# Feed-axis servo motor with holding brake

## Who it is for
- Machine shops that run CNC machine tools and pay for their own repairs. A stopped axis costs them more than the motor does.
- They need an AC servo motor that drives a feed axis, holds it without power and knows its position at switch-on.

## Performance
- 4 kW at 2000 rpm, 21 N m at standstill, 50 N m for short accelerations.
- Works from the machine's 200 V class amplifier: 157 V and 16.2 A rated, 49 A peak.
- Brake: 24 V DC, on when unpowered. Holds 35 N m, and still 21 N m if oil mist cuts its friction by 40 %. Releases hot at 10 % under voltage. Shaft play with the brake on: 1 degree at most.
- Position within ±30 arc seconds, kept over 1,000 turns without power, with nothing to renew.
- Winding temperature reported over the existing three cables.

## What it must fit
- Pilot 114.3 h7, 3 mm high; four M12 screws on a 200 mm circle, at 45 degrees.
- Plain shaft end, 35 mm by 79 mm.
- Cable plugs to MIL-DTL-5015: power shell 22, brake and encoder shell 10SL.
- Within 195 mm square; connectors may rise to 160 mm above the axis, without plugs.
- 325 mm behind the mounting face, plugs and cables included.
- 33 kg at most.

## Duty and surroundings
- Oil and coolant, IP65, 40 °C.
- Shaft load 2 kN across, at the middle of the shaft end, and 0.5 kN along it either way. Bearings last 10,000 hours at 2000 rpm.

## Repair
- Seal, bearings, brake and encoder can be changed in the buyer's workshop. Bearings and seal are stock sizes. A new encoder needs no gap setting.

## Business
- 2,500 a year, in the middle of the price range.
- The maker is a mid-sized motor works with winding, press, machining and grinding shops. Regional suppliers provide castings, forgings, mouldings, sheet-metal work, magnets and electronics.

## Design

**What the machine fixes**

The mounting screws sit 70.7 mm from both centre lines. A 26 mm spot face for an M12 washer then reaches 83.7 mm, so I make the flange 174 mm square with corners clipped by 12, and keep the whole body flush with it.

The shaft load sets the front bearing. The bearing centres are 205 mm apart and the load acts 57.5 mm in front of the first, so the front bearing carries 2000 × 262.5 / 205 = 2,560 N and the rear one 560 N. Along the shaft the worst case is 500 N outward plus 170 N of preload, which makes an equivalent load of about 2.7 kN. A 6208, rated at about 30 kN, gives (30/2.7)³ = 1,370 million turns, or 11,400 hours. A 6207 at about 26 kN gives under 8,000 and is out. The 6208 also suits the steps: its 40 mm seat is larger than the 35 mm shaft end, on which the seal also runs, so the bearing passes over it without scratching it. The rear bearing is a 6206.

**Getting 21 N m into the length**

I choose eight poles of neodymium arcs, 4 mm thick, on a 96 mm core. With 0.8 T over 33 × 77 mm, a pole gives 2.0 mWb. The stator has 36 slots and 36 coils of seven turns, so 84 turns a phase. At 133 Hz that induces about 92.5 V a phase, or 160 V between lines, and 3 × 92.5 × 16.2 / 209 = 21.5 N m. Surface ferrite at 0.35 T would stretch the 78 mm stack to 178 and the motor to 392 mm behind the flange, well over the limit. An aramid band of 0.5 mm holds the magnets and leaves a running gap of 1.0 mm in the 107 mm bore.

A casing round the stack is the usual choice. A 171 mm stack in a 10 mm wall would be 191 mm across and would fit, but heat then crosses one more joint and I buy one more large bored piece. I leave the casing out. The laminations have the same cross-shaped outline as the brackets, and four M8 × 140 bolts clamp rear bracket, stack and intermediate bracket together. The price is that the sheet edges face the coolant and only varnish and paint seal them.

**Where the brake goes**

Behind the rotor the brake would be easier to reach, but its 30 W coil would sit beside the encoder, which has little temperature to spare. I put it in the front housing. The holding torque then runs from the shaft end through the hub straight into the flange, past neither rotor nor stack.

Eight springs of 145 N press a disc between two steel faces at a mean radius of 48.5 mm: 2 × 1160 × 0.0485 × 0.35 = 39 N m, and 23.6 at a friction of 0.21. With the armature pulled in, the springs push back with 8 × 18.6 × 8 = 1,190 N. I estimate the magnet at 2,100 N when hot and at low voltage. The 0.2 mm gap comes from ground thicknesses and turned spacers, so nobody adjusts it. Play is 0.15 mm in the spline at 34 mm radius and 0.6 mm in the armature's notches at 62 mm, together 0.8 degree.

**Steel in hot aluminium**

Aluminium housings at 110 °C would open by about 0.07 mm round an 80 mm bearing, and its ring would creep. Both bearings therefore sit in steel sleeves shrunk in by 0.10 to 0.16 mm. The front seat loses 0.08 of that when hot and stays tight. The front bearing is fixed both ways. The rear one floats against a wave washer, which takes up the stack's ±0.25 mm and the growth of the frame.

The rotor follows the same rule. Core and end rings are steel on a C45 shaft, shrunk on at 280 °C, and a tab in the core runs in a slot of the shaft.

**Encoder and cables**

An encoder disc fixed directly to the shaft is shorter, but its gap would have to be set after every repair. I buy a sealed unit with its own bearings. One M5 draws its taper into the shaft and a spring coupling allows ±1 mm along the axis. It counts 4,096 turns by gears, so there is no battery, and it has an input for the winding's thermistor, which saves a fourth cable.

Power and encoder receptacles face the shaft end. Turned to the rear, the encoder's would end 302 mm behind the flange and leave 23 mm for plug and cable bend. Three power leads drop through an 18 mm sleeved hole to the end turns. The earth lead has its own screw on the rear bracket, and spring washers on bare seats bond the power box to it.

**Making 2,500 a year**

The four housings are A356 from gravity dies. They have thick sections round bolts, threads and deep drilled holes, where the pores of a pressure casting would leak. Each sleeve's seat is turned in one chucking with the face that locates it. Cover and connector boxes mostly have walls of 2.5 to 3 mm and are pressure die cast in A380. The motor takes 312 laminations, 780,000 a year, which pays for progressive dies. Shaft, hub and rings are turned C45 with ground seats. The brake's magnet body is turned mild steel; armature and plate are laser-cut and ground. Bearings, seal, O-rings, receptacles, magnets, coil and friction disc are bought.

**Assembly and repair**

The stack is pinned, welded, wound and varnished, then bolted between its brackets. The brake is built and tested as a unit and screwed into the front housing. With the rotor upright and 24 V on the brake, the housing goes down over the hub; front bearing, circlip and retainer follow. Guide rods and a mandrel keep the magnets off the teeth as this half enters the stator. Encoder, encoder housing, cover and power box come last.

With the motor off the machine, the seal can be hooked out of its retainer from the front and a new one pressed in. Its lips would rub along the coupling's seat as it goes on, so a thin plastic fitting sleeve must come with the motor; it isn't in the model yet. The retainer lies flush and gives no grip. It therefore has two M4 threads between its four screws, and two of those screws, turned into them, push it 3.8 mm out. For the encoder, the cover and the encoder housing come off, then its central M5 and two M4 screws; its electrical zero must be stored again. Reaching the brake means drawing the front bearing off through its balls, so each brake repair needs a new 6208. There is no window for checking wear, so the manual must call for a regular holding test against the motor's own torque.

**Check against the brief**

- 4 kW and 21 N m: calculated, to be tested for torque and for heating at 40 °C. The induced 160 V already exceeds the 157 V rating, so that figure is missed, and the first motor must show that the 200 V class amplifier has enough in hand. Six turns a coil would induce 137 V but give only 18.4 N m at 16.2 A, so I keep seven and ask the buyer: may the motor take more than 157 V at 2000 rpm?
- 50 N m peak: I estimate 57 at 49 A; to be tested.
- Brake: 39 N m dry for the 35 asked and 23.6 at reduced friction for 21, met by calculation if the lining's dry friction is at least 0.312, which its supplier must confirm. Play 0.8 degree of the 1 allowed, met. Release at low voltage, to be tested.
- Position: the encoder is good for ±20 arc seconds and 4,096 turns; the coupling's share is to be tested. It is rated 115 °C and I expect 105 °C round it, a thin margin on an estimate, so I must measure it at rated load before release.
- Winding temperature over three cables: met.
- Pilot 114.3 h7 and 3 mm high, four 13.5 mm holes on a 200 mm circle at 45 degrees, plug shells 22 and 10SL: met.
- Shaft end: met. It is 35 mm across over its whole 79 mm and on back to the bearing seat, and runs in a 35 × 62 × 7 seal. A 38 mm seal track would leave a coupling only the outer 72 mm. The retainer surrounds the first 3 mm, level with the pilot.
- Size: 174 mm square (limit 195), 141 mm above the axis (160), 292 mm behind the flange (325), met. Both rear plugs point forward, within the length.
- Mass: about 29 kg estimated, of 33; to be weighed.
- Bearing life: 11,400 hours against fatigue, where 10,000 are needed, met by calculation; the life of the grease in a hot motor is to be tested.
- IP65: to be tested, with the stack's edges as the weak place.
- Repair: seal met once its fitting sleeve is supplied. Seal and both bearings are stock sizes. The encoder has no gap to set, but its 1:10 taper locks itself and must be jacked loose; to be tested. Its shaft is drawn with a plain bore, so its maker must first add a thread for a jacking screw. Bearings and brake can be done in a workshop, but need a puller and the guide tools.
- Cost: not costed; whether it lands in the middle of the price range must be worked out before release. The bracket castings are a risk, because thick corners joined by walls of about 11 to 14 mm need their own risers; I will section the first ones.

I won't release the motor before the buyer has answered on the voltage. The model that follows has the seven turns, which miss it.

design.py (build123d, millimetres) builds the pieces and their assembly, and ends with product, the parts list, where each made piece names the folder of its shop programs. Its other words: bodies: what moves as one, the first standing still; joins: how the copies of a body hold; joints: a tree, each at 0 in the pose drawn; after: joints that move first; stops: copies that meet at the end of a range; springs: their two ends; cables: drawn only; order: each copy with the way it comes from, and how far; show: about six seconds of the product at work; stands: false if it is held, hung or bolted down; mounted: what a wall, door or bench holds; part_of: the larger machine; in_place: wound, tied or threaded where it sits; carries: the load of its use; yearly: how many are made in a year; spec: the ratings, loads, sizes and flows of such a product; drives: what moves each axis; tolerances: datums, sizes and fits that matter, by piece. Part 1 of 3:

FILE: design.py
"""Brushless AC servo motor, 4 kW at 2000 rpm, with holding brake and absolute encoder."""
import math
from functools import cache

from build123d import *


# Pieces on the motor's axis are built with z along it, toward the shaft end, and y up.
# A station (Z_...) is measured along the axis from the flange face.

# Body
FRAME = 174  # across flats
ARM = 106  # width of each flat, between the corner channels
YOKE_D = 171  # floor of the channels
ARM_R, ROOT_R = 4, 2
AXIS_H = FRAME / 2
FRONT_L, MID_L, STACK_L, REAR_L = 70, 35, 78, 60
Z_MID = -FRONT_L
Z_STACK = Z_MID - MID_L
Z_REAR = Z_STACK - STACK_L
Z_ENCODER = Z_REAR - REAR_L
DRAFT, CORE_DRAFT = 1, 2  # outside and inside of the castings
BLEND, EDGE_R = 1.5, 1  # where pads and walls rise from a casting; rear edges of end plate and cover
STOCK, DIE_STOCK = 1.5, 0.5  # on machined faces of gravity and pressure die castings
LEAD = 0.5  # lead-in chamfers
BREAK = 0.4  # chamfer on the cut edges of front and encoder housing that a hand meets
SPIGOT_L, RECESS_L, SPIGOT_PLAY = 5, 5.5, 0.08  # every housing joint
CORD, GLAND_W, GLAND_DEPTH, GLAND_AT = 1.5, 2, 1.15, 1.5  # O-rings and their grooves
GASKET_T, GASKET_GAP = 1, 0.8  # free and squeezed

# Screws: pitch, clearance hole, counterbore and its depth, socket head, key
PITCH = {3: 0.5, 4: 0.7, 5: 0.8, 8: 1.25}
CLEAR = {3: 3.4, 4: 4.5, 5: 5.5, 8: 9}
SINK = {4: (8, 4.4), 5: (10, 5.5), 8: (14, 9)}
HEAD = {4: (7, 3), 5: (8.5, 4), 8: (13, 6)}
POINT = 140  # drill point


def four(x, y):
    return [(x, y), (-x, y), (-x, -y), (x, -y)]


def ring_of(count, d, start=0):
    turns = [math.radians(start + 360 * k / count) for k in range(count)]
    return [(d / 2 * math.cos(a), d / 2 * math.sin(a)) for a in turns]


def lean(length, angle=DRAFT):
    return length * math.tan(math.radians(angle))


# Front housing. Mounting face: pilot 114.3 h7, four 13.5 holes on a 200 circle
FLANGE_T, FLANGE_CLIP = 16, 12
PILOT_D, PILOT_H = 114.3, 3
MOUNT_HOLES, MOUNT_D, MOUNT_SPOT, MOUNT_SPOT_DEPTH = ring_of(4, 200, 45), 13.5, 26, 1  # the spot face takes an M12 washer, ISO 7089
CHANNEL_R, CHANNEL_END_R, CHANNEL_EDGE_R = 18, 3, 2.5
FRONT_PARTING = -12
PAD_X, Z_PAD, PAD_W, PAD_H = -6.5, -15.5, 27, 6.5  # under the brake receptacle
BRAKE_ROOM_D, Z_BRAKE_FLOOR, FRONT_HUB_D, RIB_W = 146, -14, 97, 13
RETAINER_D, Z_RETAINER, LIP_D = 108, -7, 70
RETAINER_GAP = 0.15  # the nose clamps the bearing before the flange seats
FRONT_SPIGOT_D = 150
HOUSING_BOLTS, HOUSING_BOLT_L, HOUSING_BOLT_SINK = four(42, 76), 70, 16  # M8
DOWEL_AT, DOWEL_D, DOWEL_L, DOWEL_OUT = (81, 10), 5, 12, 4  # clocks front housing and encoder housing

# Intermediate and rear bracket
PLATE_ROOM_D, PLATE_ROOM_L, PARTITION_T, PARTITION_D, COIL_ROOM_D = 142, 6, 5, 112, 149
TIE_BOLTS, TIE_BOLT_L, TIE_BOLT_SINK = four(76, 42), 140, 14  # M8
STACK_PINS, STACK_PIN_D, STACK_PIN_L, STACK_PIN_HOLE = [(-26, 80), (26, -80)], 6, 90, 6.1
STACK_RING = 156  # O-rings on both ends of the stack, inside its pins and bolts
REAR_PARTING = -28  # from the stack; the middle of the pedestal
PEDESTAL_X, PEDESTAL_H = 26, 6
LEAD_HOLE_AT, LEAD_HOLE_D, EARTH_AT, EARTH_TURN, GASKET_SLOT = (-5, 0), 18, (13.5, 0), 135, (35, 21)  # on the pedestal, under the power box
STEP_X, STEP_W, STEP_H = -10, 20, 1  # low pad beside the pedestal
CORNER_RIB, CORNER_RIB_AT, CORNER_RIB_FRONT = (20, 30, 6), (55, 64), -17  # in the far channel, beside the pedestal: width, height, radius
REAR_WALL, REAR_RIB_W, REAR_RIB_H, REAR_HUB_D, REAR_LIP_D, REAR_SPIGOT_D = 12, 9, 8, 80, 50, 110
SENSOR_TURN, SENSOR_HOLE_R, SENSOR_HOLE_D = 160, 48, 8  # the thermistor's plug passes through the hole's sleeve
SENSOR_HOLE_AT = ring_of(1, 2 * SENSOR_HOLE_R, SENSOR_TURN)[0]

# Encoder housing and cover
END_PLATE_T, END_PLATE_INSET, END_PLATE_CUT = 9, 0.3, 44
ENCODER_L, ENCODER_AF, ENCODER_CLIP = 32, 81, 17
Z_COVER = Z_ENCODER - ENCODER_L
ENCODER_ROOM_D, ENCODER_RECESS, COVER_SPIGOT_D = 68, (102, 3), 74
END_SCREWS, END_SCREW_L = four(79, 22), 14  # M5
DUCT_X, DUCT_W, DUCT_H, DUCT_L, DUCT_FOOT_L, DUCT_KNEE, DUCT_ANKLE = -25, 30, 11, 27, 18, 72, 57
DUCT_HOLE_D, DUCT_HOLE_Z, DUCT_HOLE_END = 12, -10, 14
COVER_AF, COVER_CLIP, COVER_BEVEL, COVER_L, COVER_WALL = 86, 18, 6.5, 12.5, 2.5
FINS, FIN_PITCH, FIN_T, FIN_H = 19, 4.2, 1.8, 4
COVER_SCREWS, COVER_SCREW_L = four(35.5, 20.5), 20  # M4
COVER_POCKETS, COVER_POCKET = four(26, 31.5), (16, 4)  # core out the corners from the joint face

# Connector boxes: origin in the middle of the foot, x toward the shaft end, z up
POWER_FOOT, POWER_FOOT_T = [(25, 12), (11, 26), (-13, 26), (-28, 10)], 6  # half of the outline
POWER_FRONT, POWER_REAR, POWER_W, POWER_H, POWER_CLIP, POWER_SLOPE = 28, -23.5, 43, 47, 13, -9
POWER_SCREWS, POWER_SCREW_L = [(0, 21.5), (0, -21.5), (-23.5, 0)], 14  # M4
SCALLOP_R, SCALLOP_OUT = 6.5, 2
BOND_SPOT = (12, 0.3)  # bare seats under the spring washers: the three screws earth the power box, and its four the receptacle
BOX_WALL, BOX_EDGE_R, BOX_RIDGE_R = 3, 1.5, 5
POWER_AXIS, POWER_BORE, POWER_ROOM_FRONT = 26.5, 33, 21
SIGNAL_FOOT_T, SIGNAL_FRONT, SIGNAL_REAR, SIGNAL_W, SIGNAL_H, SIGNAL_CLIP, SIGNAL_SLOPE = 5, 28, -11, 26.5, 36, 8, 1.5
SIGNAL_AXIS, SIGNAL_BORE, SIGNAL_CHIN = 23, 16.5, 10
SIGNAL_LONG, SIGNAL_LONG_L = [(9.5, 10.5), (9.5, -10.5)], 40  # M4
SIGNAL_POST_R = 5.75  # inside the box, round the long screws and the seats of their heads
SIGNAL_SHORT, SIGNAL_SHORT_L = [(-9, 10.5), (-9, -10.5)], 12  # M4

# Receptacles to MIL-DTL-5015, sealed style MS3102R: flange, its thickness, hole spacing, thread, its pitch, length in front, diameter and length behind
SHELL_22 = (41.3, 3, 31.75, 34.9, 1.41, 19, 32, 7)  # 1-3/8-18 UNEF
SHELL_10 = (25.4, 2.5, 18.26, 15.9, 1.06, 14.3, 15.9, 6)  # 5/8-24 UNEF
SHELL_SCREW_L = 10  # M3
LOCK_WASHER = {3: (6.2, 3.1, 0.8), 4: (7.6, 4.1, 0.9)}  # DIN 127 B, pressed flat
POWER_PINS, BRAKE_PINS, SIGNAL_PINS = ring_of(4, 15, 45), ring_of(3, 5.6), ring_of(5, 6.2, 90)
POWER_PIN_D, BRAKE_PIN_D, SIGNAL_PIN_D, CUP_L, SHELL_WALLS = 3.6, 1.6, 1, 4, 4.2
LUG_T, LUG_L, LUG_H, LUG_BARREL = 1, 7.6, 11, 5.6  # earth terminal
LEAD_SLEEVE, COIL_SLEEVE, SENSOR_SLEEVE, SLEEVE_OUT = (0.7, 29), (0.4, 9), (0.7, 8), 2  # wall and length; how far each stands out of its hole

# Labels
RATING_SIZE, Z_RATING, WARNING_SIZE, WARNING_AT, LABEL_T = (30.5, 71), -86.5, 15, (32, -8.2), 0.2

# Bearings: bore, outside, width
FRONT_BEARING, REAR_BEARING = (40, 80, 18), (30, 62, 16)
Z_FRONT_BEARING, Z_REAR_BEARING = -9, -215  # their front faces
BALLS, BALL_PLAY, WAVE_H, PRESS = 9, 0.05, 2.8, 0.012
FRONT_CLIP, REAR_CLIP = (37.5, 1.75, 4.4, 6, 2.5), (28.6, 1.5, 3.5, 5, 2)  # DIN 471: groove, thickness, back, lug, plier hole
# Both outer rings lie in steel sleeves, which are shrunk in so far that they stay tight at 110 C
SEAT_WALL, SEAT_L, SEAT_EDGE, SHRINK, FRONT_PLAY, REAR_PLAY = 3, 19.8, 0.3, 0.1, 0.01, 0.02  # bores H6 and, for the floating ring, G6
SEAT_BAND, SLEEVE_BAND, JOURNAL_BAND = (-0.03, 0), (0, 0.03), (-0.01, 0)  # under and over the drawn size: the bore for a sleeve (M7), its outside, and the bearing seats of the shaft (k5)
FRONT_SEAT_D, REAR_SEAT_D = FRONT_BEARING[1] + 2 * SEAT_WALL, REAR_BEARING[1] + 2 * SEAT_WALL
RETAINER_RING = FRONT_SEAT_D + 2 * CORD  # O-ring round the front sleeve
SEAL_D, SEAL_W, Z_TRACK_END = 62, 7, -5  # the seal runs on the shaft end's diameter, which the bearing passes clear over
RETAINER_SCREWS, RETAINER_SCREW_L = ring_of(4, 97, 45), 14  # M4
RETAINER_JACKS = ring_of(2, 97)  # M4 threads, in which two of these screws push the retainer out

# Shaft: end 35 x 79, plain
SHAFT_D, SHAFT_L, CENTRE_D = 35, 79, 6
HUB_SEAT_D, COLLAR_D, CORE_SEAT_D, NECK_D, Z_SHAFT_END = 44, 58, 50, 38, -236
TAPER_D, TAPER, TAPER_DEPTH, TAPER_DRILL, TAPER_MOUTH = 9.25, 0.1, 13, 7, (10.3, 1)  # socket for the encoder's taper shaft, 9.25 at 1:10, with a 60 degree centre
KEY, Z_KEY, KEY_SEAT, KEY_RISE = (12, 8, 32), -54, 5, 3.3  # DIN 6885 A
TAB_W, TAB_H = 8, 3  # the core's tab, which runs in a slot of the shaft

# Stator: 36 coils of 7 turns in star. 84 turns a phase and 2 mWb a pole give 160 V at 2000 rpm and 21.5 N m at 16.2 A
SHEET_T, SLOTS, BORE_D = 0.5, 36, 107
SHEETS = round(STACK_L / SHEET_T)  # both packs are stacked under pressure to 78 +-0.25, with as many sheets as that takes; the nominal number is drawn
TOOTH_W, SLOT_MOUTH, SLOT_LIP, SLOT_IN, SLOT_OUT, SLOT_R = 4.8, 2.5, 54.5, 55.7, 71.5, 2.5
LINER_T, LINER_CUFF, WEDGE_T, SLOT_LAP, SLOT_SPLIT = 0.25, 3, 0.5, 3.5, 64.5  # wedge and separator are channels whose legs lap the liner
PAPER_L, PAPER_OUT = 16, 1  # phase papers in the end turns, and how far they stand out of the copper
PAPER_TURNS = [(k + 0.5) * 360 / SLOTS for k in range(SLOTS) if k % 3]  # between the groups of one and two coils
THERMISTOR, THERMISTOR_AT = (8, 4, 2.5), ring_of(1, 127, SENSOR_TURN)[0]
END_TURN_IN, END_TURN_OUT, END_TURN_GAP, END_TURN_FRONT, END_TURN_REAR = 55.5, 71.5, 4, 21, 24

# Rotor: the magnets face north and south in turn
POLES, CORE_D, MAGNET_T, MAGNET_ARC, MAGNET_L, MAGNET_ROWS, BAND_T = 8, 96, 4, 36, 25.7, 3, 0.5
CORE_SHRINK, CORE_BAND = 0.06, (-0.05, 0.03)  # the seat of core and end rings is s6; the punched bore, under and over its drawn size
CORE_HOLES, CORE_HOLE_D, NIB_W, NIB_H = ring_of(POLES, 72, 22.5), 12, 7.2, 1.2
INTERLOCKS, INTERLOCK_D, INTERLOCK_H = ring_of(4, 72), 3, 0.25  # half-sheared pegs: the core leaves its die as one pack
RING_D, RING_T, RING_RELIEF, BALANCE_HOLES, BALANCE_D = 95, 8, (78, 0.5), ring_of(12, 86), 5  # steel like the shaft, so they stay tight when hot; they end below the magnets
GLUE = 0.05

# Brake: 24 V, 30 W; it holds 39 N m with dry linings, and 23 if their friction falls to 0.21
Z_BRAKE, BRAKE_D, BRAKE_BORE, MAGNET_BODY_L, BRAKE_SPIGOT_L = -30, 138, 64, 25, 2
COIL_IN, COIL_OUT, COIL_L, COIL_LEAD_AT, COIL_LEAD_D = 84, 110, 18, (PAD_X, 51.5), 4.5
BRAKE_PCD = 124
BRAKE_SCREWS, BRAKE_SCREW_L = ring_of(4, BRAKE_PCD, 45), 30  # M5
SPACERS, SPACER_D, SPACER_EDGE, NOTCH_PLAY, PLATE_SCREW_L = ring_of(4, BRAKE_PCD), 10, 0.3, 0.6, 30  # M5
SPRINGS, SPRING_POCKET = ring_of(8, BRAKE_PCD, 22.5), (10, 20)
SPRING_D, SPRING_WIRE, SPRING_COILS, SPRING_FREE = 9.6, 1.6, 7, 28
AIR_GAP, ARMATURE_T, ARMATURE_BORE, FIXED_T, FIXED_D, FIXED_BORE, EAR_R = 0.2, 5.8, 68, 4.8, 114, 80, 8
GAP_BAND = 0.02  # plus or minus on spacers and armature, which set the air gap with the disc
DISC_D, DISC_T, LINING_BORE, LINING_PROUD, DISC_BOSS = 112, 7, 82, 1, (78, 4)  # spacers and plate keep a loose disc within 1 of the axis
TOOTH_POINT = (5.5, 4.5)  # the disc's teeth are pointed toward the hub: width of a gap at its mouth, and length of the lead
Z_POLE = Z_BRAKE - MAGNET_BODY_L
Z_ARMATURE = Z_POLE - AIR_GAP
Z_DISC = Z_ARMATURE - ARMATURE_T
Z_FIXED = Z_DISC - DISC_T
SPRING_FITTED = SPRING_POCKET[1] + AIR_GAP
MODULE, TEETH, SPLINE_PLAY, SPLINE_L, HUB_NECK_D, Z_COLLAR = 2, 34, 0.15, 10, 56, -74
HUB_PILOT_D, HUB_PILOT_L, HUB_CONE_L = 62.8, 2, 6  # cone and pilot lift the disc onto the axis before the teeth meet
Z_HUB = Z_FRONT_BEARING - FRONT_BEARING[2]

# Encoder: a sealed unit on bearings of its own; its spring coupling takes up the stack's tolerance and the frame's growth
ENCODER_D, ENCODER_FRONT, ENCODER_BACK = 56, 5, 42  # its faces, from the shaft's rear end
SPINDLE_D, SPINDLE_BORE, SPINDLE_TAPER, SPINDLE_L, ENCODER_SCREW_L = 12, 5.3, (-11, 2), 30, 50  # M5
COUPLING_SCREWS, COUPLING_SCREW_L = ring_of(2, 84), 8  # M4
COUPLING_T, COUPLING_BORE, COUPLING_FOOT, COUPLING_POSTS, POST_D = 0.4, 38, (9, 1.5), ring_of(2, 47, 90), 7
SHELF_AT, SHELF_DEPTH, SOCKET_R, SOCKET_DEPTH, SIGNAL_TURN = 14, 6, 22, 3.5, 135  # its two sockets stand on a shelf in its back
PLUG_T, PLUG_L, PLUG_PITCH, PLUG_KEY, SIGNAL_WAYS, SENSOR_WAYS = 3.2, 6, 1.25, 1.2, 4, 2


# ---------------------------------------------------------------- shared features
def turned(section, r=0, corners=()):
    """A ring or disc from its section (radius, z), with the numbered corners rounded."""
    with BuildPart() as body:
        with BuildSketch(Plane.XZ) as cut:
            Polygon(*section, align=None)
            if corners:
                fillet([min(cut.vertices(), key=lambda v: math.dist((v.X, v.Y), section[k])) for k in corners], r)
        revolve(axis=Axis.Z)
    return body.part


def drafted(outline, start, end, angle=DRAFT):
    """The outline at z = start, carried to z = end and narrowing by the draft."""
    with BuildPart() as body:
        face = outline.face()
        extrude(face if face.normal_at().Z > 0 else -face, amount=abs(end - start), taper=angle)
        if end < start:
            mirror(about=Plane.XY, mode=Mode.REPLACE)
    return body.part.moved(Location((0, 0, start)))


def parted(outline, parting, front, rear, angle=DRAFT):
    """Drafted both ways from the die's parting."""
    with BuildPart() as body:
        add(drafted(outline, parting, front, angle))
        add(drafted(outline, parting, rear, angle))
    return body.part


def oblong(w, h, r=0, at=(0, 0), turn=0):
    with BuildSketch() as outline:
        with Locations(at):
            RectangleRounded(w, h, r, rotation=turn) if r else Rectangle(w, h, rotation=turn)
    return outline.sketch


def disc(d, at=(0, 0)):
    with BuildSketch() as outline:
        with Locations(at):
            Circle(d / 2)
    return outline.sketch


def octagon(across, clip):
    with BuildSketch() as outline:
        Rectangle(across, across)
        chamfer(outline.vertices(), clip)
    return outline.sketch


def symmetric(half, r):
    """An outline from its half on the +y side, with round corners."""
    with BuildSketch() as outline:
        Polygon(*half, *[(x, -y) for x, y in reversed(half)], align=None)
        fillet(outline.vertices(), r)
    return outline.sketch


def body_outline(inset=0, cut=None):
    """The cross-shaped section of stack and brackets; cut narrows the top flat on its +x side."""
    with BuildSketch() as outline:
        Rectangle(FRAME - 2 * inset, ARM - 2 * inset)
        Rectangle(ARM - 2 * inset, FRAME - 2 * inset)
        if cut:
            with Locations((cut, ARM / 2)):
                Rectangle(ARM, ARM, align=Align.MIN, mode=Mode.SUBTRACT)
        Circle(YOKE_D / 2 - inset)
        corners = outline.vertices().filter_by(lambda v: math.hypot(v.X, v.Y) > AXIS_H)
        roots = outline.vertices().filter_by(lambda v: math.hypot(v.X, v.Y) < AXIS_H and min(abs(v.X), abs(v.Y)) > 1)
        fillet(corners, ARM_R)
        fillet([v for v in outline.vertices() if any(v.distance(root) < 0.01 for root in roots)], ROOT_R)
    return outline.sketch


def facing(points, z, way=1):
    """Places on a face at z that looks toward +z or -z."""
    return [Location((x, y, z), (0 if way > 0 else 180, 0, 0)) for x, y in points]


def drill_depth(d, depth):
    return depth + 3 * PITCH[d]


def tip(d):
    return d / 2 / math.tan(math.radians(POINT / 2))


def tapped(d, depth):
    """A blind tapped hole under z = 0, with its drilled run-out."""
    core, end = d - PITCH[d], drill_depth(d, depth)
    return turned([(0, 0), (d / 2 + 0.2, 0), (d / 2, -0.2), (d / 2, -depth), (core / 2, -depth), (core / 2, -end), (0, -end - tip(core))])


def reamed(d, depth):
    """A blind dowel hole under z = 0."""
    core, end = d - 0.2, depth + 1
    return turned([(0, 0), (d / 2 + 0.3, 0), (d / 2, -0.3), (d / 2, -depth), (core / 2, -depth), (core / 2, -end), (0, -end - tip(core))])


def bored(d, depth, sink_d=0, sink=0):
    """A clearance hole under z = 0, with its counterbore."""
    mouth = [(sink_d / 2, 0), (sink_d / 2, -sink), (d / 2, -sink)] if sink else [(d / 2, 0)]
    return turned([(0, 0), *mouth, (d / 2, -depth), (0, -depth)])


def broken_mouth(d):
    """The chamfer at the mouth of a hole under z = 0."""
    return turned([(0, 0), (d / 2 + BREAK, 0), (d / 2 - BREAK, -2 * BREAK), (0, -2 * BREAK)])


def outline_in(part, plane):
    """The outline of the face that lies in that plane."""
    faces = part.faces().filter_by(plane).filter_by(lambda f: abs(plane.to_local_coords(f.center()).Z) < 0.01)
    return faces.sort_by(SortBy.AREA)[-1].outer_wire()


def spigot(d, z, way):
    """Section of a spigot with its O-ring groove, from its root on the face at z to its end."""
    r, floor = (d - SPIGOT_PLAY) / 2, d / 2 - GLAND_DEPTH
    steps = [(r, 0), (r, GLAND_AT), (floor, GLAND_AT), (floor, GLAND_AT + GLAND_W), (r, GLAND_AT + GLAND_W), (r, SPIGOT_L - LEAD), (r - LEAD, SPIGOT_L)]
    return [(x, z + way * h) for x, h in steps]


def recess(d, z, way):
    """Section of the bore for such a spigot, from its mouth on the face at z to its floor."""
    return [(d / 2 + LEAD, z), (d / 2, z + way * 2 * LEAD), (d / 2, z + way * RECESS_L)]


def face_gland(d):
    """A groove under z = 0 for an O-ring of that outside diameter, which lies against the inner wall."""
    r = d / 2 - CORD
    return turned([(r, 0), (r + GLAND_W, 0), (r + GLAND_W, -GLAND_DEPTH), (r, -GLAND_DEPTH)])


def top_face(x, height, z):
    """A face on top of the motor: its x runs toward the shaft end and its z up."""
    return Plane((x, AXIS_H + height, z), x_dir=(0, 0, 1), z_dir=(0, 1, 0))


def shell_holes(shell):
    return four(shell[2] / 2, shell[2] / 2)


FAR = FRAME  # a radius beyond every housing
SHELL_TAP, BOX_TAP, BRAKE_TAP, END_TAP, COVER_TAP, COUPLING_TAP = 7.5, 9, 12, 12, 9, 8.5  # depths of thread

# ---------------------------------------------------------------- front housing
Z_RETAINER_FLOOR = Z_RETAINER - RETAINER_GAP
Z_RETAINER_GLAND = Z_RETAINER - GLAND_DEPTH
FRONT_BORE = [(RETAINER_D / 2 + LEAD, PILOT_H), (RETAINER_D / 2, PILOT_H - 2 * LEAD), (RETAINER_D / 2, Z_RETAINER_FLOOR), (FRONT_SEAT_D / 2 + GLAND_W, Z_RETAINER_FLOOR),
              (FRONT_SEAT_D / 2 + GLAND_W, Z_RETAINER_GLAND), (FRONT_SEAT_D / 2 + SEAT_EDGE, Z_RETAINER_GLAND), (FRONT_SEAT_D / 2, Z_RETAINER_GLAND - SEAT_EDGE),
              (FRONT_SEAT_D / 2, Z_HUB), (LIP_D / 2, Z_HUB), (LIP_D / 2, Z_BRAKE - STOCK - 1)]
FRONT_PILOT = [(PILOT_D / 2 - LEAD, PILOT_H), (PILOT_D / 2, PILOT_H - LEAD), (PILOT_D / 2, 0)]
BRAKE_SEAT_D = BRAKE_D + 3
PAD_FACE = top_face(PAD_X, PAD_H, Z_PAD)
PAD_HOLE_DEPTH = 33
FLANGE_FACE, FRONT_JOINT_FACE, Z_MOUNT_SEAT = Plane.XY, Plane.XY.offset(Z_MID), MOUNT_SPOT_DEPTH - FLANGE_T


@cache
def front_housing_casting():
    rear, hub_end = Z_MID - STOCK, Z_BRAKE - STOCK
    widen = lean(-FLANGE_T - rear + 1)
    with BuildPart() as channel:
        add(drafted(oblong(ARM, ARM, CHANNEL_R + widen, (ARM - widen, ARM - widen)), rear - 1, -FLANGE_T))
        fillet(channel.edges().group_by(Axis.Z)[-1], CHANNEL_END_R)
    with BuildPart() as pad:
        half = PAD_W / 2
        front, back = Z_PAD + half - FRONT_PARTING, Z_PAD - half - FRONT_PARTING
        with BuildSketch(top_face(PAD_X, -3, FRONT_PARTING)) as plan:
            Polygon((front, half - lean(front)), (0, half), (back, half + lean(back)), (back, -half - lean(back)), (0, -half), (front, lean(front) - half), align=None)
            fillet(plan.vertices().filter_by(lambda v: abs(v.X) > 1), 3)
        extrude(amount=PAD_H + STOCK + 4, dir=(0, 1, 0))
        add(parted(oblong(FRAME, FRAME + 2 * (PAD_H + STOCK)), FRONT_PARTING, 0, Z_BRAKE), mode=Mode.INTERSECT)
    with BuildPart() as room:
        wall, hub = BRAKE_ROOM_D / 2, FRONT_HUB_D / 2
        add(turned([(0, rear), (wall + lean(Z_MID - rear), rear), (wall - lean(Z_BRAKE_FLOOR - Z_MID), Z_BRAKE_FLOOR),
                    (hub + lean(Z_BRAKE_FLOOR - hub_end, CORE_DRAFT), Z_BRAKE_FLOOR), (hub, hub_end), (0, hub_end)], 3, (2, 3)))
        for turn in (45, 135):
            add(drafted(oblong(FRAME, RIB_W + 1, turn=turn), Z_BRAKE_FLOOR + 1, hub_end, CORE_DRAFT), mode=Mode.SUBTRACT)
    with BuildPart() as casting:
        add(parted(octagon(FRAME, FLANGE_CLIP), FRONT_PARTING, STOCK, rear))
        with PolarLocations(0, 4):
            add(channel.part, mode=Mode.SUBTRACT)
        on_flat = lambda p: abs(max(abs(p.X), abs(p.Y)) - AXIS_H + lean(FRONT_PARTING - p.Z)) < 0.01
        fillet(casting.edges().filter_by(lambda e: rear + 1 < (e @ 0.5).Z < 0.01 - FLANGE_T and on_flat(e @ 0.5)), CHANNEL_EDGE_R)
        add(pad.part)
        fillet(casting.edges().filter_by(lambda e: on_flat(e @ 0.5) and (e @ 0.5).Y > 0 and max(math.dist((v.X, v.Z), (PAD_X, Z_PAD)) for v in e.vertices()) < PAD_W and (e @ 0.5).Z < 0), BLEND)
        add(drafted(disc(PILOT_D + 2 * STOCK + 1), STOCK, PILOT_H + STOCK, 5))
        add(room.part, mode=Mode.SUBTRACT)
        add(turned(cored_front(hub_end)), mode=Mode.SUBTRACT)
    return casting.part


def cored_front(end):
    """Section of the stepped core in the bearing hub."""
    top, wide, seat, lip = PILOT_H + STOCK, RETAINER_D / 2 - STOCK, FRONT_SEAT_D / 2 - STOCK, LIP_D / 2 - STOCK
    return [(0, top), (wide, top), (wide - 0.5, Z_RETAINER + STOCK), (seat, Z_RETAINER + STOCK), (seat - 0.8, Z_HUB + STOCK), (lip, Z_HUB + STOCK), (lip - 0.3, end), (0, end)]


def make_front_housing():
    with BuildPart() as housing:
        add(front_housing_casting())
        add(turned([(0, 10), (FAR, 10), (FAR, 0), *FRONT_PILOT[::-1], *FRONT_BORE, (0, FRONT_BORE[-1][1])]), mode=Mode.SUBTRACT)
        add(turned([(0, Z_MID - 5), (FAR, Z_MID - 5), (FAR, Z_MID), *recess(FRONT_SPIGOT_D, Z_MID, 1), (BRAKE_SEAT_D / 2, Z_MID + RECESS_L), (BRAKE_SEAT_D / 2, Z_BRAKE),
                    (LIP_D / 2 + LEAD, Z_BRAKE), (LIP_D / 2, Z_BRAKE + LEAD), (0, Z_BRAKE + LEAD)]), mode=Mode.SUBTRACT)
        with Locations(*facing(MOUNT_HOLES, -FLANGE_T - 1, -1)):
            add(bored(MOUNT_D, FLANGE_T + 1, MOUNT_SPOT, MOUNT_SPOT_DEPTH + 1), mode=Mode.SUBTRACT)
        with Locations(*facing(HOUSING_BOLTS, 0)):
            add(bored(CLEAR[8], FRONT_L, SINK[8][0], HOUSING_BOLT_SINK), mode=Mode.SUBTRACT)
        with Locations(*facing(RETAINER_SCREWS, Z_RETAINER_FLOOR)):
            add(tapped(4, RETAINER_SCREW_L - 4), mode=Mode.SUBTRACT)
        with Locations(*facing(BRAKE_SCREWS, Z_BRAKE, -1)):
            add(tapped(5, BRAKE_TAP), mode=Mode.SUBTRACT)
        with Locations(*facing([DOWEL_AT], Z_MID, -1)):
            add(reamed(DOWEL_D, DOWEL_OUT + 1), mode=Mode.SUBTRACT)
        with Locations(PAD_FACE):
            Box(2 * PAD_W, 2 * PAD_W, 5, align=(Align.CENTER, Align.CENTER, Align.MIN), mode=Mode.SUBTRACT)
            add(bored(SIGNAL_BORE, PAD_HOLE_DEPTH), mode=Mode.SUBTRACT)
            with Locations(*shell_holes(SHELL_10)):
                add(tapped(3, SHELL_TAP), mode=Mode.SUBTRACT)
        for face in (FLANGE_FACE, FRONT_JOINT_FACE, PAD_FACE):
            chamfer(outline_in(housing, face).edges(), BREAK)
        for points, z, way, d in ((MOUNT_HOLES, 0, 1, MOUNT_D), (MOUNT_HOLES, Z_MOUNT_SEAT, -1, MOUNT_D), (MOUNT_HOLES, -FLANGE_T, -1, MOUNT_SPOT), (HOUSING_BOLTS, 0, 1, SINK[8][0])):
            with Locations(*facing(points, z, way)):
                add(broken_mouth(d), mode=Mode.SUBTRACT)
    return housing.part


# ---------------------------------------------------------------- intermediate bracket; z = 0 on its front face
MID_TAP = HOUSING_BOLT_L + HOUSING_BOLT_SINK - FRONT_L + 2
TIE_TAP = TIE_BOLT_L + TIE_BOLT_SINK - REAR_L - STACK_L + 2
PIN_DEPTH = (STACK_PIN_L - STACK_L) / 2 + 1


@cache
def mid_bracket_casting():
    rear, top, step = -MID_L - STOCK, SPIGOT_L + STOCK, -PLATE_ROOM_L - PARTITION_T
    room, coil = PLATE_ROOM_D / 2, COIL_ROOM_D / 2
    with BuildPart() as casting:
        add(drafted(body_outline(), rear, STOCK))
        add(drafted(disc(FRONT_SPIGOT_D + 2 * STOCK + 1), STOCK, top, 5))
        add(turned([(0, top), (room + lean(top + PLATE_ROOM_L, CORE_DRAFT), top), (room, -PLATE_ROOM_L), (PARTITION_D / 2, -PLATE_ROOM_L), (PARTITION_D / 2 + 0.3, step),
                    (coil - lean(step - rear, CORE_DRAFT), step), (coil, rear), (0, rear)], 2, (2, 5)), mode=Mode.SUBTRACT)
    return casting.part


def make_mid_bracket():
    with BuildPart() as bracket:
        add(mid_bracket_casting())
        add(turned([(0, 10), (FAR, 10), (FAR, 0), *spigot(FRONT_SPIGOT_D, 0, 1), (0, SPIGOT_L)]), mode=Mode.SUBTRACT)
        split(bisect_by=Plane.XY.offset(-MID_L), keep=Keep.TOP)
        for points, z, way, hole in ((HOUSING_BOLTS, 0, 1, tapped(8, MID_TAP)), ([DOWEL_AT], 0, 1, reamed(DOWEL_D, DOWEL_L - DOWEL_OUT)),
                                     (TIE_BOLTS, -MID_L, -1, tapped(8, TIE_TAP)), (STACK_PINS, -MID_L, -1, reamed(STACK_PIN_D, PIN_DEPTH)), ([(0, 0)], -MID_L, -1, face_gland(STACK_RING))):
            with Locations(*facing(points, z, way)):
                add(hole, mode=Mode.SUBTRACT)
    return bracket.part


# ---------------------------------------------------------------- rear bracket; z = 0 on the stack
REAR_FLOOR = REAR_WALL - REAR_L
REAR_SEAT_TOP = Z_REAR_BEARING - Z_REAR
REAR_SEAT_END = REAR_SEAT_TOP - REAR_BEARING[2] - WAVE_H
REAR_BORE = [(REAR_SEAT_D / 2 + LEAD, REAR_SEAT_TOP + 1), (REAR_SEAT_D / 2, REAR_SEAT_TOP), (REAR_SEAT_D / 2, REAR_SEAT_END), (REAR_LIP_D / 2, REAR_SEAT_END),
             (REAR_LIP_D / 2, -REAR_L - STOCK - 1)]
PEDESTAL_FACE = top_face(PEDESTAL_X, PEDESTAL_H, REAR_PARTING)
LEAD_HOLE_DEPTH = 34


@cache
def rear_bracket_casting():
    rear, hub_top, wall, hub = -REAR_L - STOCK, REAR_SEAT_TOP + 1 + STOCK, COIL_ROOM_D / 2, REAR_HUB_D / 2
    seat, lip = REAR_SEAT_D / 2 - STOCK, REAR_LIP_D / 2 - STOCK
    with BuildPart() as pedestal:
        half = [(x, y - lean(abs(x))) for x, y in POWER_FOOT]
        half.insert(2, (0, POWER_FOOT[1][1]))
        with BuildSketch(PEDESTAL_FACE.offset(STOCK + 1)):
            Polygon(*half, *[(x, -y) for x, y in reversed(half)], align=None)
        extrude(amount=PEDESTAL_H + STOCK + 8, dir=(0, -1, 0))
        add(parted(oblong(FRAME, FRAME + 2 * (PEDESTAL_H + STOCK)), REAR_PARTING, 0, rear), mode=Mode.INTERSECT)
    with BuildPart() as room:
        add(turned([(0, STOCK), (wall, STOCK), (wall - lean(STOCK - REAR_FLOOR, CORE_DRAFT), REAR_FLOOR), (hub + lean(hub_top - REAR_FLOOR, CORE_DRAFT), REAR_FLOOR), (hub, hub_top),
                    (seat, hub_top), (seat - 0.8, REAR_SEAT_END + STOCK), (lip, REAR_SEAT_END + STOCK), (lip - 0.5, rear), (0, rear)], 3, (2, 3)))
        for turn, at in zip((0, 90, 180, 270), ring_of(4, hub + wall)):
            add(drafted(oblong(wall - hub + 8, REAR_RIB_W, at=at, turn=turn), REAR_FLOOR - 1, REAR_FLOOR + REAR_RIB_H, CORE_DRAFT), mode=Mode.SUBTRACT)
    with BuildPart() as casting:
        add(parted(body_outline(), REAR_PARTING, STOCK, rear))
        add(parted(oblong(STEP_W + 2, 2 * (STEP_H + 2), at=(STEP_X + 1, AXIS_H - 2)), REAR_PARTING, REAR_PARTING + 0.5, rear))
        add(parted(oblong(*CORNER_RIB, CORNER_RIB_AT), REAR_PARTING, CORNER_RIB_FRONT, rear))
        add(pedestal.part)
        add(room.part, mode=Mode.SUBTRACT)
    return casting.part


def make_rear_bracket():
    with BuildPart() as bracket:
        add(rear_bracket_casting())
        add(turned([(0, 5), (FAR, 5), (FAR, 0), (REAR_HUB_D / 2 + 2, 0), (REAR_HUB_D / 2 + 2, REAR_BORE[0][1]), *REAR_BORE, (0, REAR_BORE[-1][1])]), mode=Mode.SUBTRACT)
        add(turned([(0, -REAR_L - 5), (FAR, -REAR_L - 5), (FAR, -REAR_L), *recess(REAR_SPIGOT_D, -REAR_L, 1), (0, RECESS_L - REAR_L)]), mode=Mode.SUBTRACT)
        for points, z, way, hole in ((STACK_PINS, 0, 1, reamed(STACK_PIN_D, PIN_DEPTH)), ([(0, 0)], 0, 1, face_gland(STACK_RING)),
                                     (TIE_BOLTS, -REAR_L, -1, bored(CLEAR[8], REAR_L, SINK[8][0], TIE_BOLT_SINK)), (END_SCREWS, -REAR_L, -1, tapped(5, END_TAP)),
                                     ([DOWEL_AT], -REAR_L, -1, reamed(DOWEL_D, DOWEL_L - DOWEL_OUT)), ([SENSOR_HOLE_AT], -REAR_L, -1, bored(SENSOR_HOLE_D, REAR_WALL + 3)),
                                     (COUPLING_SCREWS, RECESS_L - REAR_L, -1, tapped(4, COUPLING_TAP))):
            with Locations(*facing(points, z, way)):
                add(hole, mode=Mode.SUBTRACT)
        with Locations(PEDESTAL_FACE):
            Box(70, 70, 5, align=(Align.CENTER, Align.CENTER, Align.MIN), mode=Mode.SUBTRACT)
            with Locations(LEAD_HOLE_AT):
                add(bored(LEAD_HOLE_D, LEAD_HOLE_DEPTH), mode=Mode.SUBTRACT)
            with Locations(*POWER_SCREWS, EARTH_AT):
                add(tapped(4, BOX_TAP), mode=Mode.SUBTRACT)
    return bracket.part


# ---------------------------------------------------------------- encoder housing; z = 0 on the rear bracket
DUCT_FACE = top_face(DUCT_X, DUCT_H, -DUCT_L / 2)
END_JOINT_FACE, COVER_FACE = Plane.XY, Plane.XY.offset(-ENCODER_L)
DUCT_HOLE_AT = (DUCT_L / 2 + DUCT_HOLE_Z, 0)
DUCT_HOLE_DEPTH = AXIS_H + DUCT_H - DUCT_HOLE_END
ENCODER_BORE = [(ENCODER_RECESS[0] / 2, SPIGOT_L), (ENCODER_RECESS[0] / 2, -ENCODER_RECESS[1])]


@cache
def encoder_housing_casting():
    rear, top, room, sunk = -ENCODER_L - STOCK, SPIGOT_L + STOCK, ENCODER_ROOM_D / 2, STOCK - ENCODER_RECESS[1]
    end, high = rear - SPIGOT_L, AXIS_H + DUCT_H + STOCK
    with BuildPart() as duct:
        with BuildSketch(Plane.ZY.offset(-DUCT_X)):
            Polygon((STOCK, 0), (STOCK, high + 1), (-DUCT_L, high + 1), (-DUCT_L, DUCT_KNEE), (-DUCT_FOOT_L, DUCT_ANKLE), (-DUCT_FOOT_L, 0), align=None)
        extrude(amount=DUCT_W, both=True)
        add(drafted(oblong(DUCT_W + 0.6, high, at=(DUCT_X, high / 2)), STOCK, -DUCT_L - 1), mode=Mode.INTERSECT)
        fillet(duct.edges().filter_by(lambda e: (e @ 0.5).Z < 1 - DUCT_FOOT_L and abs((e @ 0.5).X - DUCT_X) > DUCT_W / 4), 3)
    hollow = turned([(0, end), (room, end), (room - lean(sunk - end), sunk), (ENCODER_RECESS[0] / 2 - STOCK - 0.5, sunk), (ENCODER_RECESS[0] / 2 - STOCK, top), (0, top)])
    with BuildPart() as casting:
        add(drafted(body_outline(END_PLATE_INSET, END_PLATE_CUT), STOCK, -END_PLATE_T))
        fillet(casting.edges().group_by(Axis.Z)[0], EDGE_R)
        add(drafted(octagon(ENCODER_AF, ENCODER_CLIP), -END_PLATE_T, rear))
        fillet(casting.edges().filter_by_position(Axis.Z, -END_PLATE_T - 0.1, 0.1 - END_PLATE_T).filter_by(lambda e: (e @ 0.5).length < ENCODER_AF * 0.7), BLEND)
        add(drafted(disc(COVER_SPIGOT_D + 2 * STOCK + 0.5), rear, end, CORE_DRAFT))
        add(drafted(disc(REAR_SPIGOT_D + 2 * STOCK + 1), STOCK, top, 5))
        add(duct.part)
        add(hollow, mode=Mode.SUBTRACT)
    return casting.part


def make_encoder_housing():
    with BuildPart() as housing:
        add(encoder_housing_casting())
        add(turned([(0, 10), (FAR, 10), (FAR, 0), *spigot(REAR_SPIGOT_D, 0, 1), *ENCODER_BORE, (0, ENCODER_BORE[-1][1])]), mode=Mode.SUBTRACT)
        add(turned([(0, -50), (FAR, -50), (FAR, -ENCODER_L), *spigot(COVER_SPIGOT_D, -ENCODER_L, -1), (0, -ENCODER_L - SPIGOT_L)]), mode=Mode.SUBTRACT)
        for points, z, way, hole in ((END_SCREWS, -END_PLATE_T, -1, bored(CLEAR[5], END_PLATE_T, *SINK[5])), ([DOWEL_AT], 0, 1, reamed(DOWEL_D, DOWEL_OUT + 1)),
                                     (COVER_SCREWS, -ENCODER_L, -1, tapped(4, COVER_TAP))):
            with Locations(*facing(points, z, way)):
                add(hole, mode=Mode.SUBTRACT)
        with Locations(DUCT_FACE):
            Box(50, 50, 5, align=(Align.CENTER, Align.CENTER, Align.MIN), mode=Mode.SUBTRACT)
            with Locations(DUCT_HOLE_AT):
                add(bored(DUCT_HOLE_D, DUCT_HOLE_DEPTH), mode=Mode.SUBTRACT)
            with Locations(*SIGNAL_LONG, *SIGNAL_SHORT):
                add(tapped(4, BOX_TAP), mode=Mode.SUBTRACT)
        chamfer([edge for face in (END_JOINT_FACE, COVER_FACE, DUCT_FACE) for edge in outline_in(housing, face).edges()], BREAK)
        with Locations(*facing(END_SCREWS, -END_PLATE_T, -1)):
            add(broken_mouth(SINK[5][0]), mode=Mode.SUBTRACT)
    return housing.part


# ---------------------------------------------------------------- encoder cover; z = 0 on the encoder housing
def fin_spans():
    """Middle and length of each fin; the outer ones stop short of the screw heads."""
    screw_x, screw_y = COVER_SCREWS[0]
    for k in range(FINS):
        x = (k - (FINS - 1) / 2) * FIN_PITCH
        end = min(COVER_AF / 2 - 1.5, COVER_AF - COVER_CLIP - abs(x) - 2.5)
        if abs(x) < screw_x - 5:
            yield (x, 0), 2 * end
            continue
        yield (x, 0), 2 * (screw_y - 5.5)
        if end > screw_y + 9:
            for side in (1, -1):
                yield (x, side * (end + screw_y + 5.5) / 2), end - screw_y - 5.5


@cache
def encoder_cover_casting():
    room, floor = COVER_SPIGOT_D / 2 - DIE_STOCK, COVER_WALL - COVER_L
    with BuildPart() as casting:
        add(drafted(octagon(COVER_AF, COVER_CLIP), -COVER_BEVEL, DIE_STOCK, 24))
        add(drafted(octagon(COVER_AF, COVER_CLIP), -COVER_BEVEL, -COVER_L, CORE_DRAFT))
        fillet(casting.edges().group_by(Axis.Z)[0], EDGE_R)
        for at, length in fin_spans():
            add(drafted(oblong(FIN_T, length, at=at), -COVER_L, -COVER_L - FIN_H, 3))
        add(turned([(0, DIE_STOCK), (room, DIE_STOCK), (room - lean(DIE_STOCK - floor, 3), floor), (0, floor)], 1.5, (2,)), mode=Mode.SUBTRACT)
        for x, y in COVER_POCKETS:
            add(drafted(oblong(*COVER_POCKET, 1.9, (x, y), math.degrees(math.atan2(y, x)) + 90), DIE_STOCK, floor, 3), mode=Mode.SUBTRACT)
        for at in COVER_SCREWS:
            add(drafted(disc(CLEAR[4] - DIE_STOCK, at), DIE_STOCK, floor, 3), mode=Mode.SUBTRACT)
    return casting.part


def make_encoder_cover():
    with BuildPart() as cover:
        add(encoder_cover_casting())
        add(turned([(0, 5), (FAR, 5), (FAR, 0), *recess(COVER_SPIGOT_D, 0, -1), (0, -RECESS_L)]), mode=Mode.SUBTRACT)
        with Locations(*facing(COVER_SCREWS, 0)):
            add(bored(CLEAR[4], COVER_L), mode=Mode.SUBTRACT)
    return cover.part


# ---------------------------------------------------------------- connector boxes
def front_face(x, z):
    """A face of a box that looks toward the shaft end."""
    return Plane((x, 0, z), x_dir=(0, 1, 0), z_dir=(1, 0, 0))


def box_plan(front, rear, width, clip, scallops=(), scallop_r=0, front_clip=0):
    nose = [(front, width / 2 - front_clip), (front - front_clip, width / 2)] if front_clip else [(front, width / 2)]
    half = [*nose, (rear + clip, width / 2), (rear, width / 2 - clip)]
    with BuildSketch() as plan:
        Polygon(*half, *[(x, -y) for x, y in reversed(half)], align=None)
        if scallops:
            with Locations(*scallops):
                Circle(scallop_r, mode=Mode.SUBTRACT)
    return plan.sketch


def roof(x, z):
    """The plane of a box's sloping back, which leaves the top at x."""
    return Plane((x, 0, z), x_dir=(0, 1, 0), z_dir=(-1, 0, 1))


def box_edges(box, foot, front):
    """The sharp edges above the foot and behind the front face."""
    ridge = box.faces().filter_by(GeomType.CYLINDER).edges().filter_by(Axis.Y)
    return [e for e in box.edges() if (e @ 0.5).Z > foot + 1 and (e @ 0.5).X < front and e not in ridge]


def side_core(face, d, depth):
    """The slide that cores a receptacle's hole."""
    r = d / 2 - DIE_STOCK
    return turned([(0, DIE_STOCK + 1), (r, DIE_STOCK + 1), (r - lean(depth, CORE_DRAFT), -depth), (0, -depth)]).moved(face.location)


POWER_FACE, SIGNAL_FACE = front_face(POWER_FRONT, POWER_AXIS), front_face(SIGNAL_FRONT, SIGNAL_AXIS)
POWER_BORE_L, SIGNAL_BORE_L = 14, 25
SCALLOPS = [(x * (1 + SCALLOP_OUT / math.hypot(x, y)), y * (1 + SCALLOP_OUT / math.hypot(x, y))) for x, y in POWER_SCREWS]


@cache
def power_box_room():
    with BuildPart() as room:
        plan = box_plan(POWER_ROOM_FRONT, POWER_REAR + BOX_WALL, POWER_W - 2 * BOX_WALL, POWER_CLIP - 2, SCALLOPS, SCALLOP_R + BOX_WALL - 0.5, 8)
        add(drafted(plan, -DIE_STOCK, POWER_H - BOX_WALL))
        split(bisect_by=roof(POWER_SLOPE, POWER_H).offset(-BOX_WALL), keep=Keep.BOTTOM)
    return room.part


@cache
def power_box_cores():
    """The receptacle's hole and leads for its four screws."""
    with BuildPart() as cores:
        add(side_core(POWER_FACE.offset(1), POWER_BORE, POWER_BORE_L + 1))
        with Locations(POWER_FACE):
            for at in shell_holes(SHELL_22):
                add(drafted(disc(2.7, at), 2, -6, 3))
    return cores.part


@cache
def power_box_casting():
    with BuildPart() as casting:
        add(drafted(box_plan(POWER_FRONT + DIE_STOCK + lean(POWER_H - POWER_FOOT_T), POWER_REAR, POWER_W, POWER_CLIP), POWER_FOOT_T, POWER_H))
        split(bisect_by=roof(POWER_SLOPE, POWER_H), keep=Keep.BOTTOM)
        fillet(casting.edges().group_by(Axis.Z)[-1].sort_by(Axis.X)[0], BOX_RIDGE_R)
        fillet(box_edges(casting, POWER_FOOT_T, POWER_FRONT), BOX_EDGE_R)
        for at in SCALLOPS:
            add(drafted(disc(2 * (SCALLOP_R + lean(POWER_H - POWER_FOOT_T)), at), POWER_H, POWER_FOOT_T), mode=Mode.SUBTRACT)
        add(drafted(symmetric(POWER_FOOT, 2), POWER_FOOT_T, -DIE_STOCK, CORE_DRAFT))
        add(power_box_room(), mode=Mode.SUBTRACT)
        add(power_box_cores(), mode=Mode.SUBTRACT)
    return casting.part


def make_power_box():
    with BuildPart() as box:
        add(power_box_casting())
        split(bisect_by=Plane.XY, keep=Keep.TOP)
        split(bisect_by=POWER_FACE, keep=Keep.BOTTOM)
        with Locations(*facing(POWER_SCREWS, POWER_FOOT_T)):
            add(bored(CLEAR[4], POWER_FOOT_T), mode=Mode.SUBTRACT)
        with Locations(*facing(SCALLOPS, POWER_FOOT_T)):
            add(bored(*BOND_SPOT), mode=Mode.SUBTRACT)
        with Locations(POWER_FACE):
            add(bored(POWER_BORE, SHELL_22[7] + 1), mode=Mode.SUBTRACT)
            with Locations(*shell_holes(SHELL_22)):
                add(tapped(3, SHELL_TAP), mode=Mode.SUBTRACT)
    return box.part


SIGNAL_SINK = 4
SIGNAL_NECK = DUCT_L / 2 + 0.3  # front of the neck, under the chin


def signal_box_chin():
    """Section of the space under the box's overhang."""
    return [(SIGNAL_NECK, SIGNAL_FOOT_T), (SIGNAL_NECK + 1.5, SIGNAL_CHIN), (SIGNAL_FRONT + 30, SIGNAL_CHIN), (SIGNAL_FRONT + 30, SIGNAL_FOOT_T - 1), (SIGNAL_NECK, SIGNAL_FOOT_T - 1)]


@cache
def signal_box_room():
    with BuildPart() as room:
        plan = box_plan(SIGNAL_NECK - BOX_WALL, SIGNAL_REAR + BOX_WALL, SIGNAL_W - 2 * BOX_WALL, SIGNAL_CLIP - 0.5, SIGNAL_LONG, SIGNAL_POST_R)
        add(drafted(plan, -DIE_STOCK, SIGNAL_H - BOX_WALL))
        split(bisect_by=roof(SIGNAL_SLOPE, SIGNAL_H).offset(-BOX_WALL), keep=Keep.BOTTOM)
    return room.part

@cache
def signal_box_casting():
    rise = SIGNAL_H - SIGNAL_FOOT_T
    with BuildPart() as casting:
        add(drafted(box_plan(SIGNAL_FRONT + DIE_STOCK + lean(rise), SIGNAL_REAR, SIGNAL_W, SIGNAL_CLIP), SIGNAL_FOOT_T, SIGNAL_H))
        split(bisect_by=roof(SIGNAL_SLOPE, SIGNAL_H), keep=Keep.BOTTOM)
        fillet(casting.edges().group_by(Axis.Z)[-1].sort_by(Axis.X)[0], BOX_RIDGE_R)
        fillet(box_edges(casting, SIGNAL_FOOT_T, SIGNAL_FRONT), BOX_EDGE_R)
        for at in SIGNAL_LONG:
            add(drafted(disc(HEAD[4][0] + 1, at), SIGNAL_FOOT_T, SIGNAL_H - SIGNAL_SINK))
            add(drafted(disc(SINK[4][0] + 1.5, at), SIGNAL_H, SIGNAL_H - SIGNAL_SINK, 3), mode=Mode.SUBTRACT)
        for at in SIGNAL_SHORT:
            add(drafted(disc(SINK[4][0] + 2 * lean(rise), at), SIGNAL_H, SIGNAL_FOOT_T), mode=Mode.SUBTRACT)
        with BuildSketch(Plane.XZ):
            Polygon(*signal_box_chin(), align=None)
        extrude(amount=DUCT_W, both=True, mode=Mode.SUBTRACT)
        add(drafted(oblong(DUCT_L, DUCT_W, 3), SIGNAL_FOOT_T, -DIE_STOCK, CORE_DRAFT))
        add(signal_box_room(), mode=Mode.SUBTRACT)
        add(side_core(SIGNAL_FACE.offset(1), SIGNAL_BORE, SIGNAL_BORE_L + 1), mode=Mode.SUBTRACT)
    return casting.part


def make_signal_box():
    with BuildPart() as box:
        add(signal_box_casting())
        split(bisect_by=Plane.XY, keep=Keep.TOP)
        split(bisect_by=SIGNAL_FACE, keep=Keep.BOTTOM)
        with Locations(*facing(SIGNAL_LONG, SIGNAL_H)):
            add(bored(CLEAR[4], SIGNAL_H), mode=Mode.SUBTRACT)
        with Locations(*facing(SIGNAL_SHORT, SIGNAL_FOOT_T)):
            add(bored(CLEAR[4], SIGNAL_FOOT_T), mode=Mode.SUBTRACT)
        with Locations(SIGNAL_FACE):
            add(bored(SIGNAL_BORE, SHELL_10[7] + 1), mode=Mode.SUBTRACT)
            with Locations(*shell_holes(SHELL_10)):
                add(tapped(3, SHELL_TAP), mode=Mode.SUBTRACT)
    return box.part


def make_power_gasket():
    with BuildPart() as gasket:
        with BuildSketch():
            add(symmetric(POWER_FOOT, 2))
            with Locations((LEAD_HOLE_AT[0] + (GASKET_SLOT[0] - GASKET_SLOT[1]) / 2, 0)):
                SlotOverall(*GASKET_SLOT, mode=Mode.SUBTRACT)
            with Locations(*POWER_SCREWS):
                Circle(CLEAR[4] / 2, mode=Mode.SUBTRACT)
        extrude(amount=GASKET_T)
    return gasket.part


def make_signal_gasket():
    with BuildPart() as gasket:
        with BuildSketch():
            RectangleRounded(DUCT_L, DUCT_W, 3)
            with Locations(DUCT_HOLE_AT):
                Circle(DUCT_HOLE_D / 2, mode=Mode.SUBTRACT)
            with Locations(*SIGNAL_LONG, *SIGNAL_SHORT):
                Circle(CLEAR[4] / 2, mode=Mode.SUBTRACT)
        extrude(amount=GASKET_T)
    return gasket.part


def make_rating_plate():
    with BuildPart() as plate:
        extrude(oblong(*RATING_SIZE, 2), amount=LABEL_T)
    return plate.part


def make_warning_label():
    with BuildPart() as label:
        extrude(oblong(WARNING_SIZE, WARNING_SIZE, 0.5), amount=LABEL_T)
    return label.part


# ---------------------------------------------------------------- stator
def slot_half(x, inset=0):
    """Half the width of a slot at x, between teeth with parallel flanks."""
    a = math.pi / SLOTS
    return x * math.tan(a) - (TOOTH_W / 2 + inset) / math.cos(a)


SLOT_POINTS = [(BORE_D / 2 - 1, SLOT_MOUTH / 2), (SLOT_LIP, SLOT_MOUTH / 2), (SLOT_IN, slot_half(SLOT_IN)), (SLOT_OUT, slot_half(SLOT_OUT))]


def slot_room(start, inset):
    with BuildSketch() as room:
        end = SLOT_OUT - inset
        Polygon((start, -slot_half(start, inset)), (end, -slot_half(end, inset)), (end, slot_half(end, inset)), (start, slot_half(start, inset)), align=None)
        fillet(room.vertices().group_by(Axis.X)[-1], SLOT_R - inset)
    return room.sketch


def make_stator_lamination():
    with BuildSketch() as slot:
        Polygon(*[(x, -y) for x, y in SLOT_POINTS], *SLOT_POINTS[::-1], align=None)
        fillet(slot.vertices().group_by(Axis.X)[-1], SLOT_R)
    with BuildPart() as lamination:
        with BuildSketch():
            add(body_outline())
            Circle(BORE_D / 2, mode=Mode.SUBTRACT)
            with PolarLocations(0, SLOTS):
                add(slot.sketch, mode=Mode.SUBTRACT)
            with Locations(*TIE_BOLTS):
                Circle(CLEAR[8] / 2, mode=Mode.SUBTRACT)
            with Locations(*STACK_PINS):
                Circle(STACK_PIN_HOLE / 2, mode=Mode.SUBTRACT)
        extrude(amount=SHEET_T)
    return lamination.part


def make_slot_liner():
    """It runs up to the tooth tips."""
    with BuildPart() as liner:
        with BuildSketch():
            add(slot_room(SLOT_IN, 0))
            add(slot_room(SLOT_LIP, LINER_T), mode=Mode.SUBTRACT)
        extrude(amount=STACK_L / 2 + LINER_CUFF, both=True)
    return liner.part


def slot_cap(start, thick):
    """A channel across the lined slot, with its legs toward the slot's floor."""
    with BuildSketch() as cap:
        add(slot_room(start, LINER_T))
        split(bisect_by=Plane.YZ.offset(start + SLOT_LAP), keep=Keep.BOTTOM)
        add(slot_room(start + thick, LINER_T + thick), mode=Mode.SUBTRACT)
    return cap.sketch


def make_slot_wedge():
    with BuildPart() as wedge:
        extrude(slot_cap(SLOT_IN, WEDGE_T), amount=STACK_L / 2 + LINER_CUFF, both=True)
    return wedge.part


def make_slot_separator():
    """Between the two coil sides of a slot."""
    with BuildPart() as separator:
        extrude(slot_cap(SLOT_SPLIT, LINER_T), amount=STACK_L / 2 + LINER_CUFF, both=True)
    return separator.part


def make_phase_paper():
    """Between two groups of coils; it follows their slant, but is drawn flat."""
    with BuildPart() as paper:
        with Locations(((END_TURN_IN + END_TURN_OUT) / 2, 0)):
            Box(END_TURN_OUT - END_TURN_IN + 2 * PAPER_OUT, LINER_T, PAPER_L)
    return paper.part


END_TURNS = ((1, END_TURN_FRONT), (-1, END_TURN_REAR))
PAPERS = [Pos(Z=way * (STACK_L / 2 + length + PAPER_OUT - PAPER_L / 2)) * Rot(Z=turn) for way, length in END_TURNS for turn in PAPER_TURNS]


def make_winding():
    """Two coil sides in each slot, and the laced end turns; z = 0 in the middle of the stack."""
    with BuildSketch() as sides:
        add(slot_room(SLOT_IN, LINER_T))
        add(slot_cap(SLOT_IN, WEDGE_T), mode=Mode.SUBTRACT)
        add(slot_cap(SLOT_SPLIT, LINER_T), mode=Mode.SUBTRACT)
    paper = make_phase_paper()
    with BuildPart() as winding:
        with BuildSketch():
            with PolarLocations(0, SLOTS):
                add(sides.sketch)
        extrude(amount=STACK_L / 2 + END_TURN_GAP + 5, both=True)
        for way, length in END_TURNS:
            near, far = way * (STACK_L / 2 + END_TURN_GAP), way * (STACK_L / 2 + length)
            add(turned([(END_TURN_IN, near), (END_TURN_OUT, near), (END_TURN_OUT, far), (END_TURN_IN, far)], 4.5, (0, 1, 2, 3)))
        with Locations(*PAPERS):
            add(paper, mode=Mode.SUBTRACT)
    return winding.part


def make_thermistor():
    with BuildPart() as bead:
        Box(*THERMISTOR, align=(Align.CENTER, Align.CENTER, Align.MIN))
        fillet(bead.edges().filter_by(Axis.Z), 1)
    return bead.part


# ---------------------------------------------------------------- rotor
Z_CORE_SEAT, Z_NECK = Z_STACK + RING_T, Z_REAR - RING_T - 2
Z_FRONT_GROOVE, Z_REAR_GROOVE = Z_FRONT_BEARING + FRONT_CLIP[1] + 0.1, Z_REAR_BEARING - REAR_BEARING[2]
# Diameter, station of the front end and of the rear end of each step
SHAFT_STEPS = [(SHAFT_D, SHAFT_L, Z_TRACK_END), (FRONT_BEARING[0] + PRESS, Z_TRACK_END, Z_HUB - 1), (HUB_SEAT_D + PRESS, Z_HUB - 1, Z_COLLAR),
               (COLLAR_D, Z_COLLAR, Z_CORE_SEAT), (CORE_SEAT_D + CORE_SHRINK, Z_CORE_SEAT, Z_NECK), (NECK_D, Z_NECK, Z_REAR_BEARING), (REAR_BEARING[0] + PRESS, Z_REAR_BEARING, Z_SHAFT_END)]
SHAFT_GROOVES = [(FRONT_CLIP[0], Z_FRONT_GROOVE, FRONT_CLIP[1] + 0.1), (REAR_CLIP[0], Z_REAR_GROOVE, REAR_CLIP[1] + 0.1)]
TAB_SLOT = (Z_STACK + 2, Z_NECK - TAB_W / 2)  # centres of its ends
TAB_SLOT_FLOOR = CORE_SEAT_D / 2 - TAB_H - 0.5
ENCODER_TAP = ENCODER_SCREW_L - SPINDLE_L + 2
TAPER_SOCKET = [(TAPER_MOUTH[0] / 2, Z_SHAFT_END), *[((TAPER_D - TAPER * depth) / 2, Z_SHAFT_END + depth) for depth in (TAPER_MOUTH[1], TAPER_DEPTH)]]
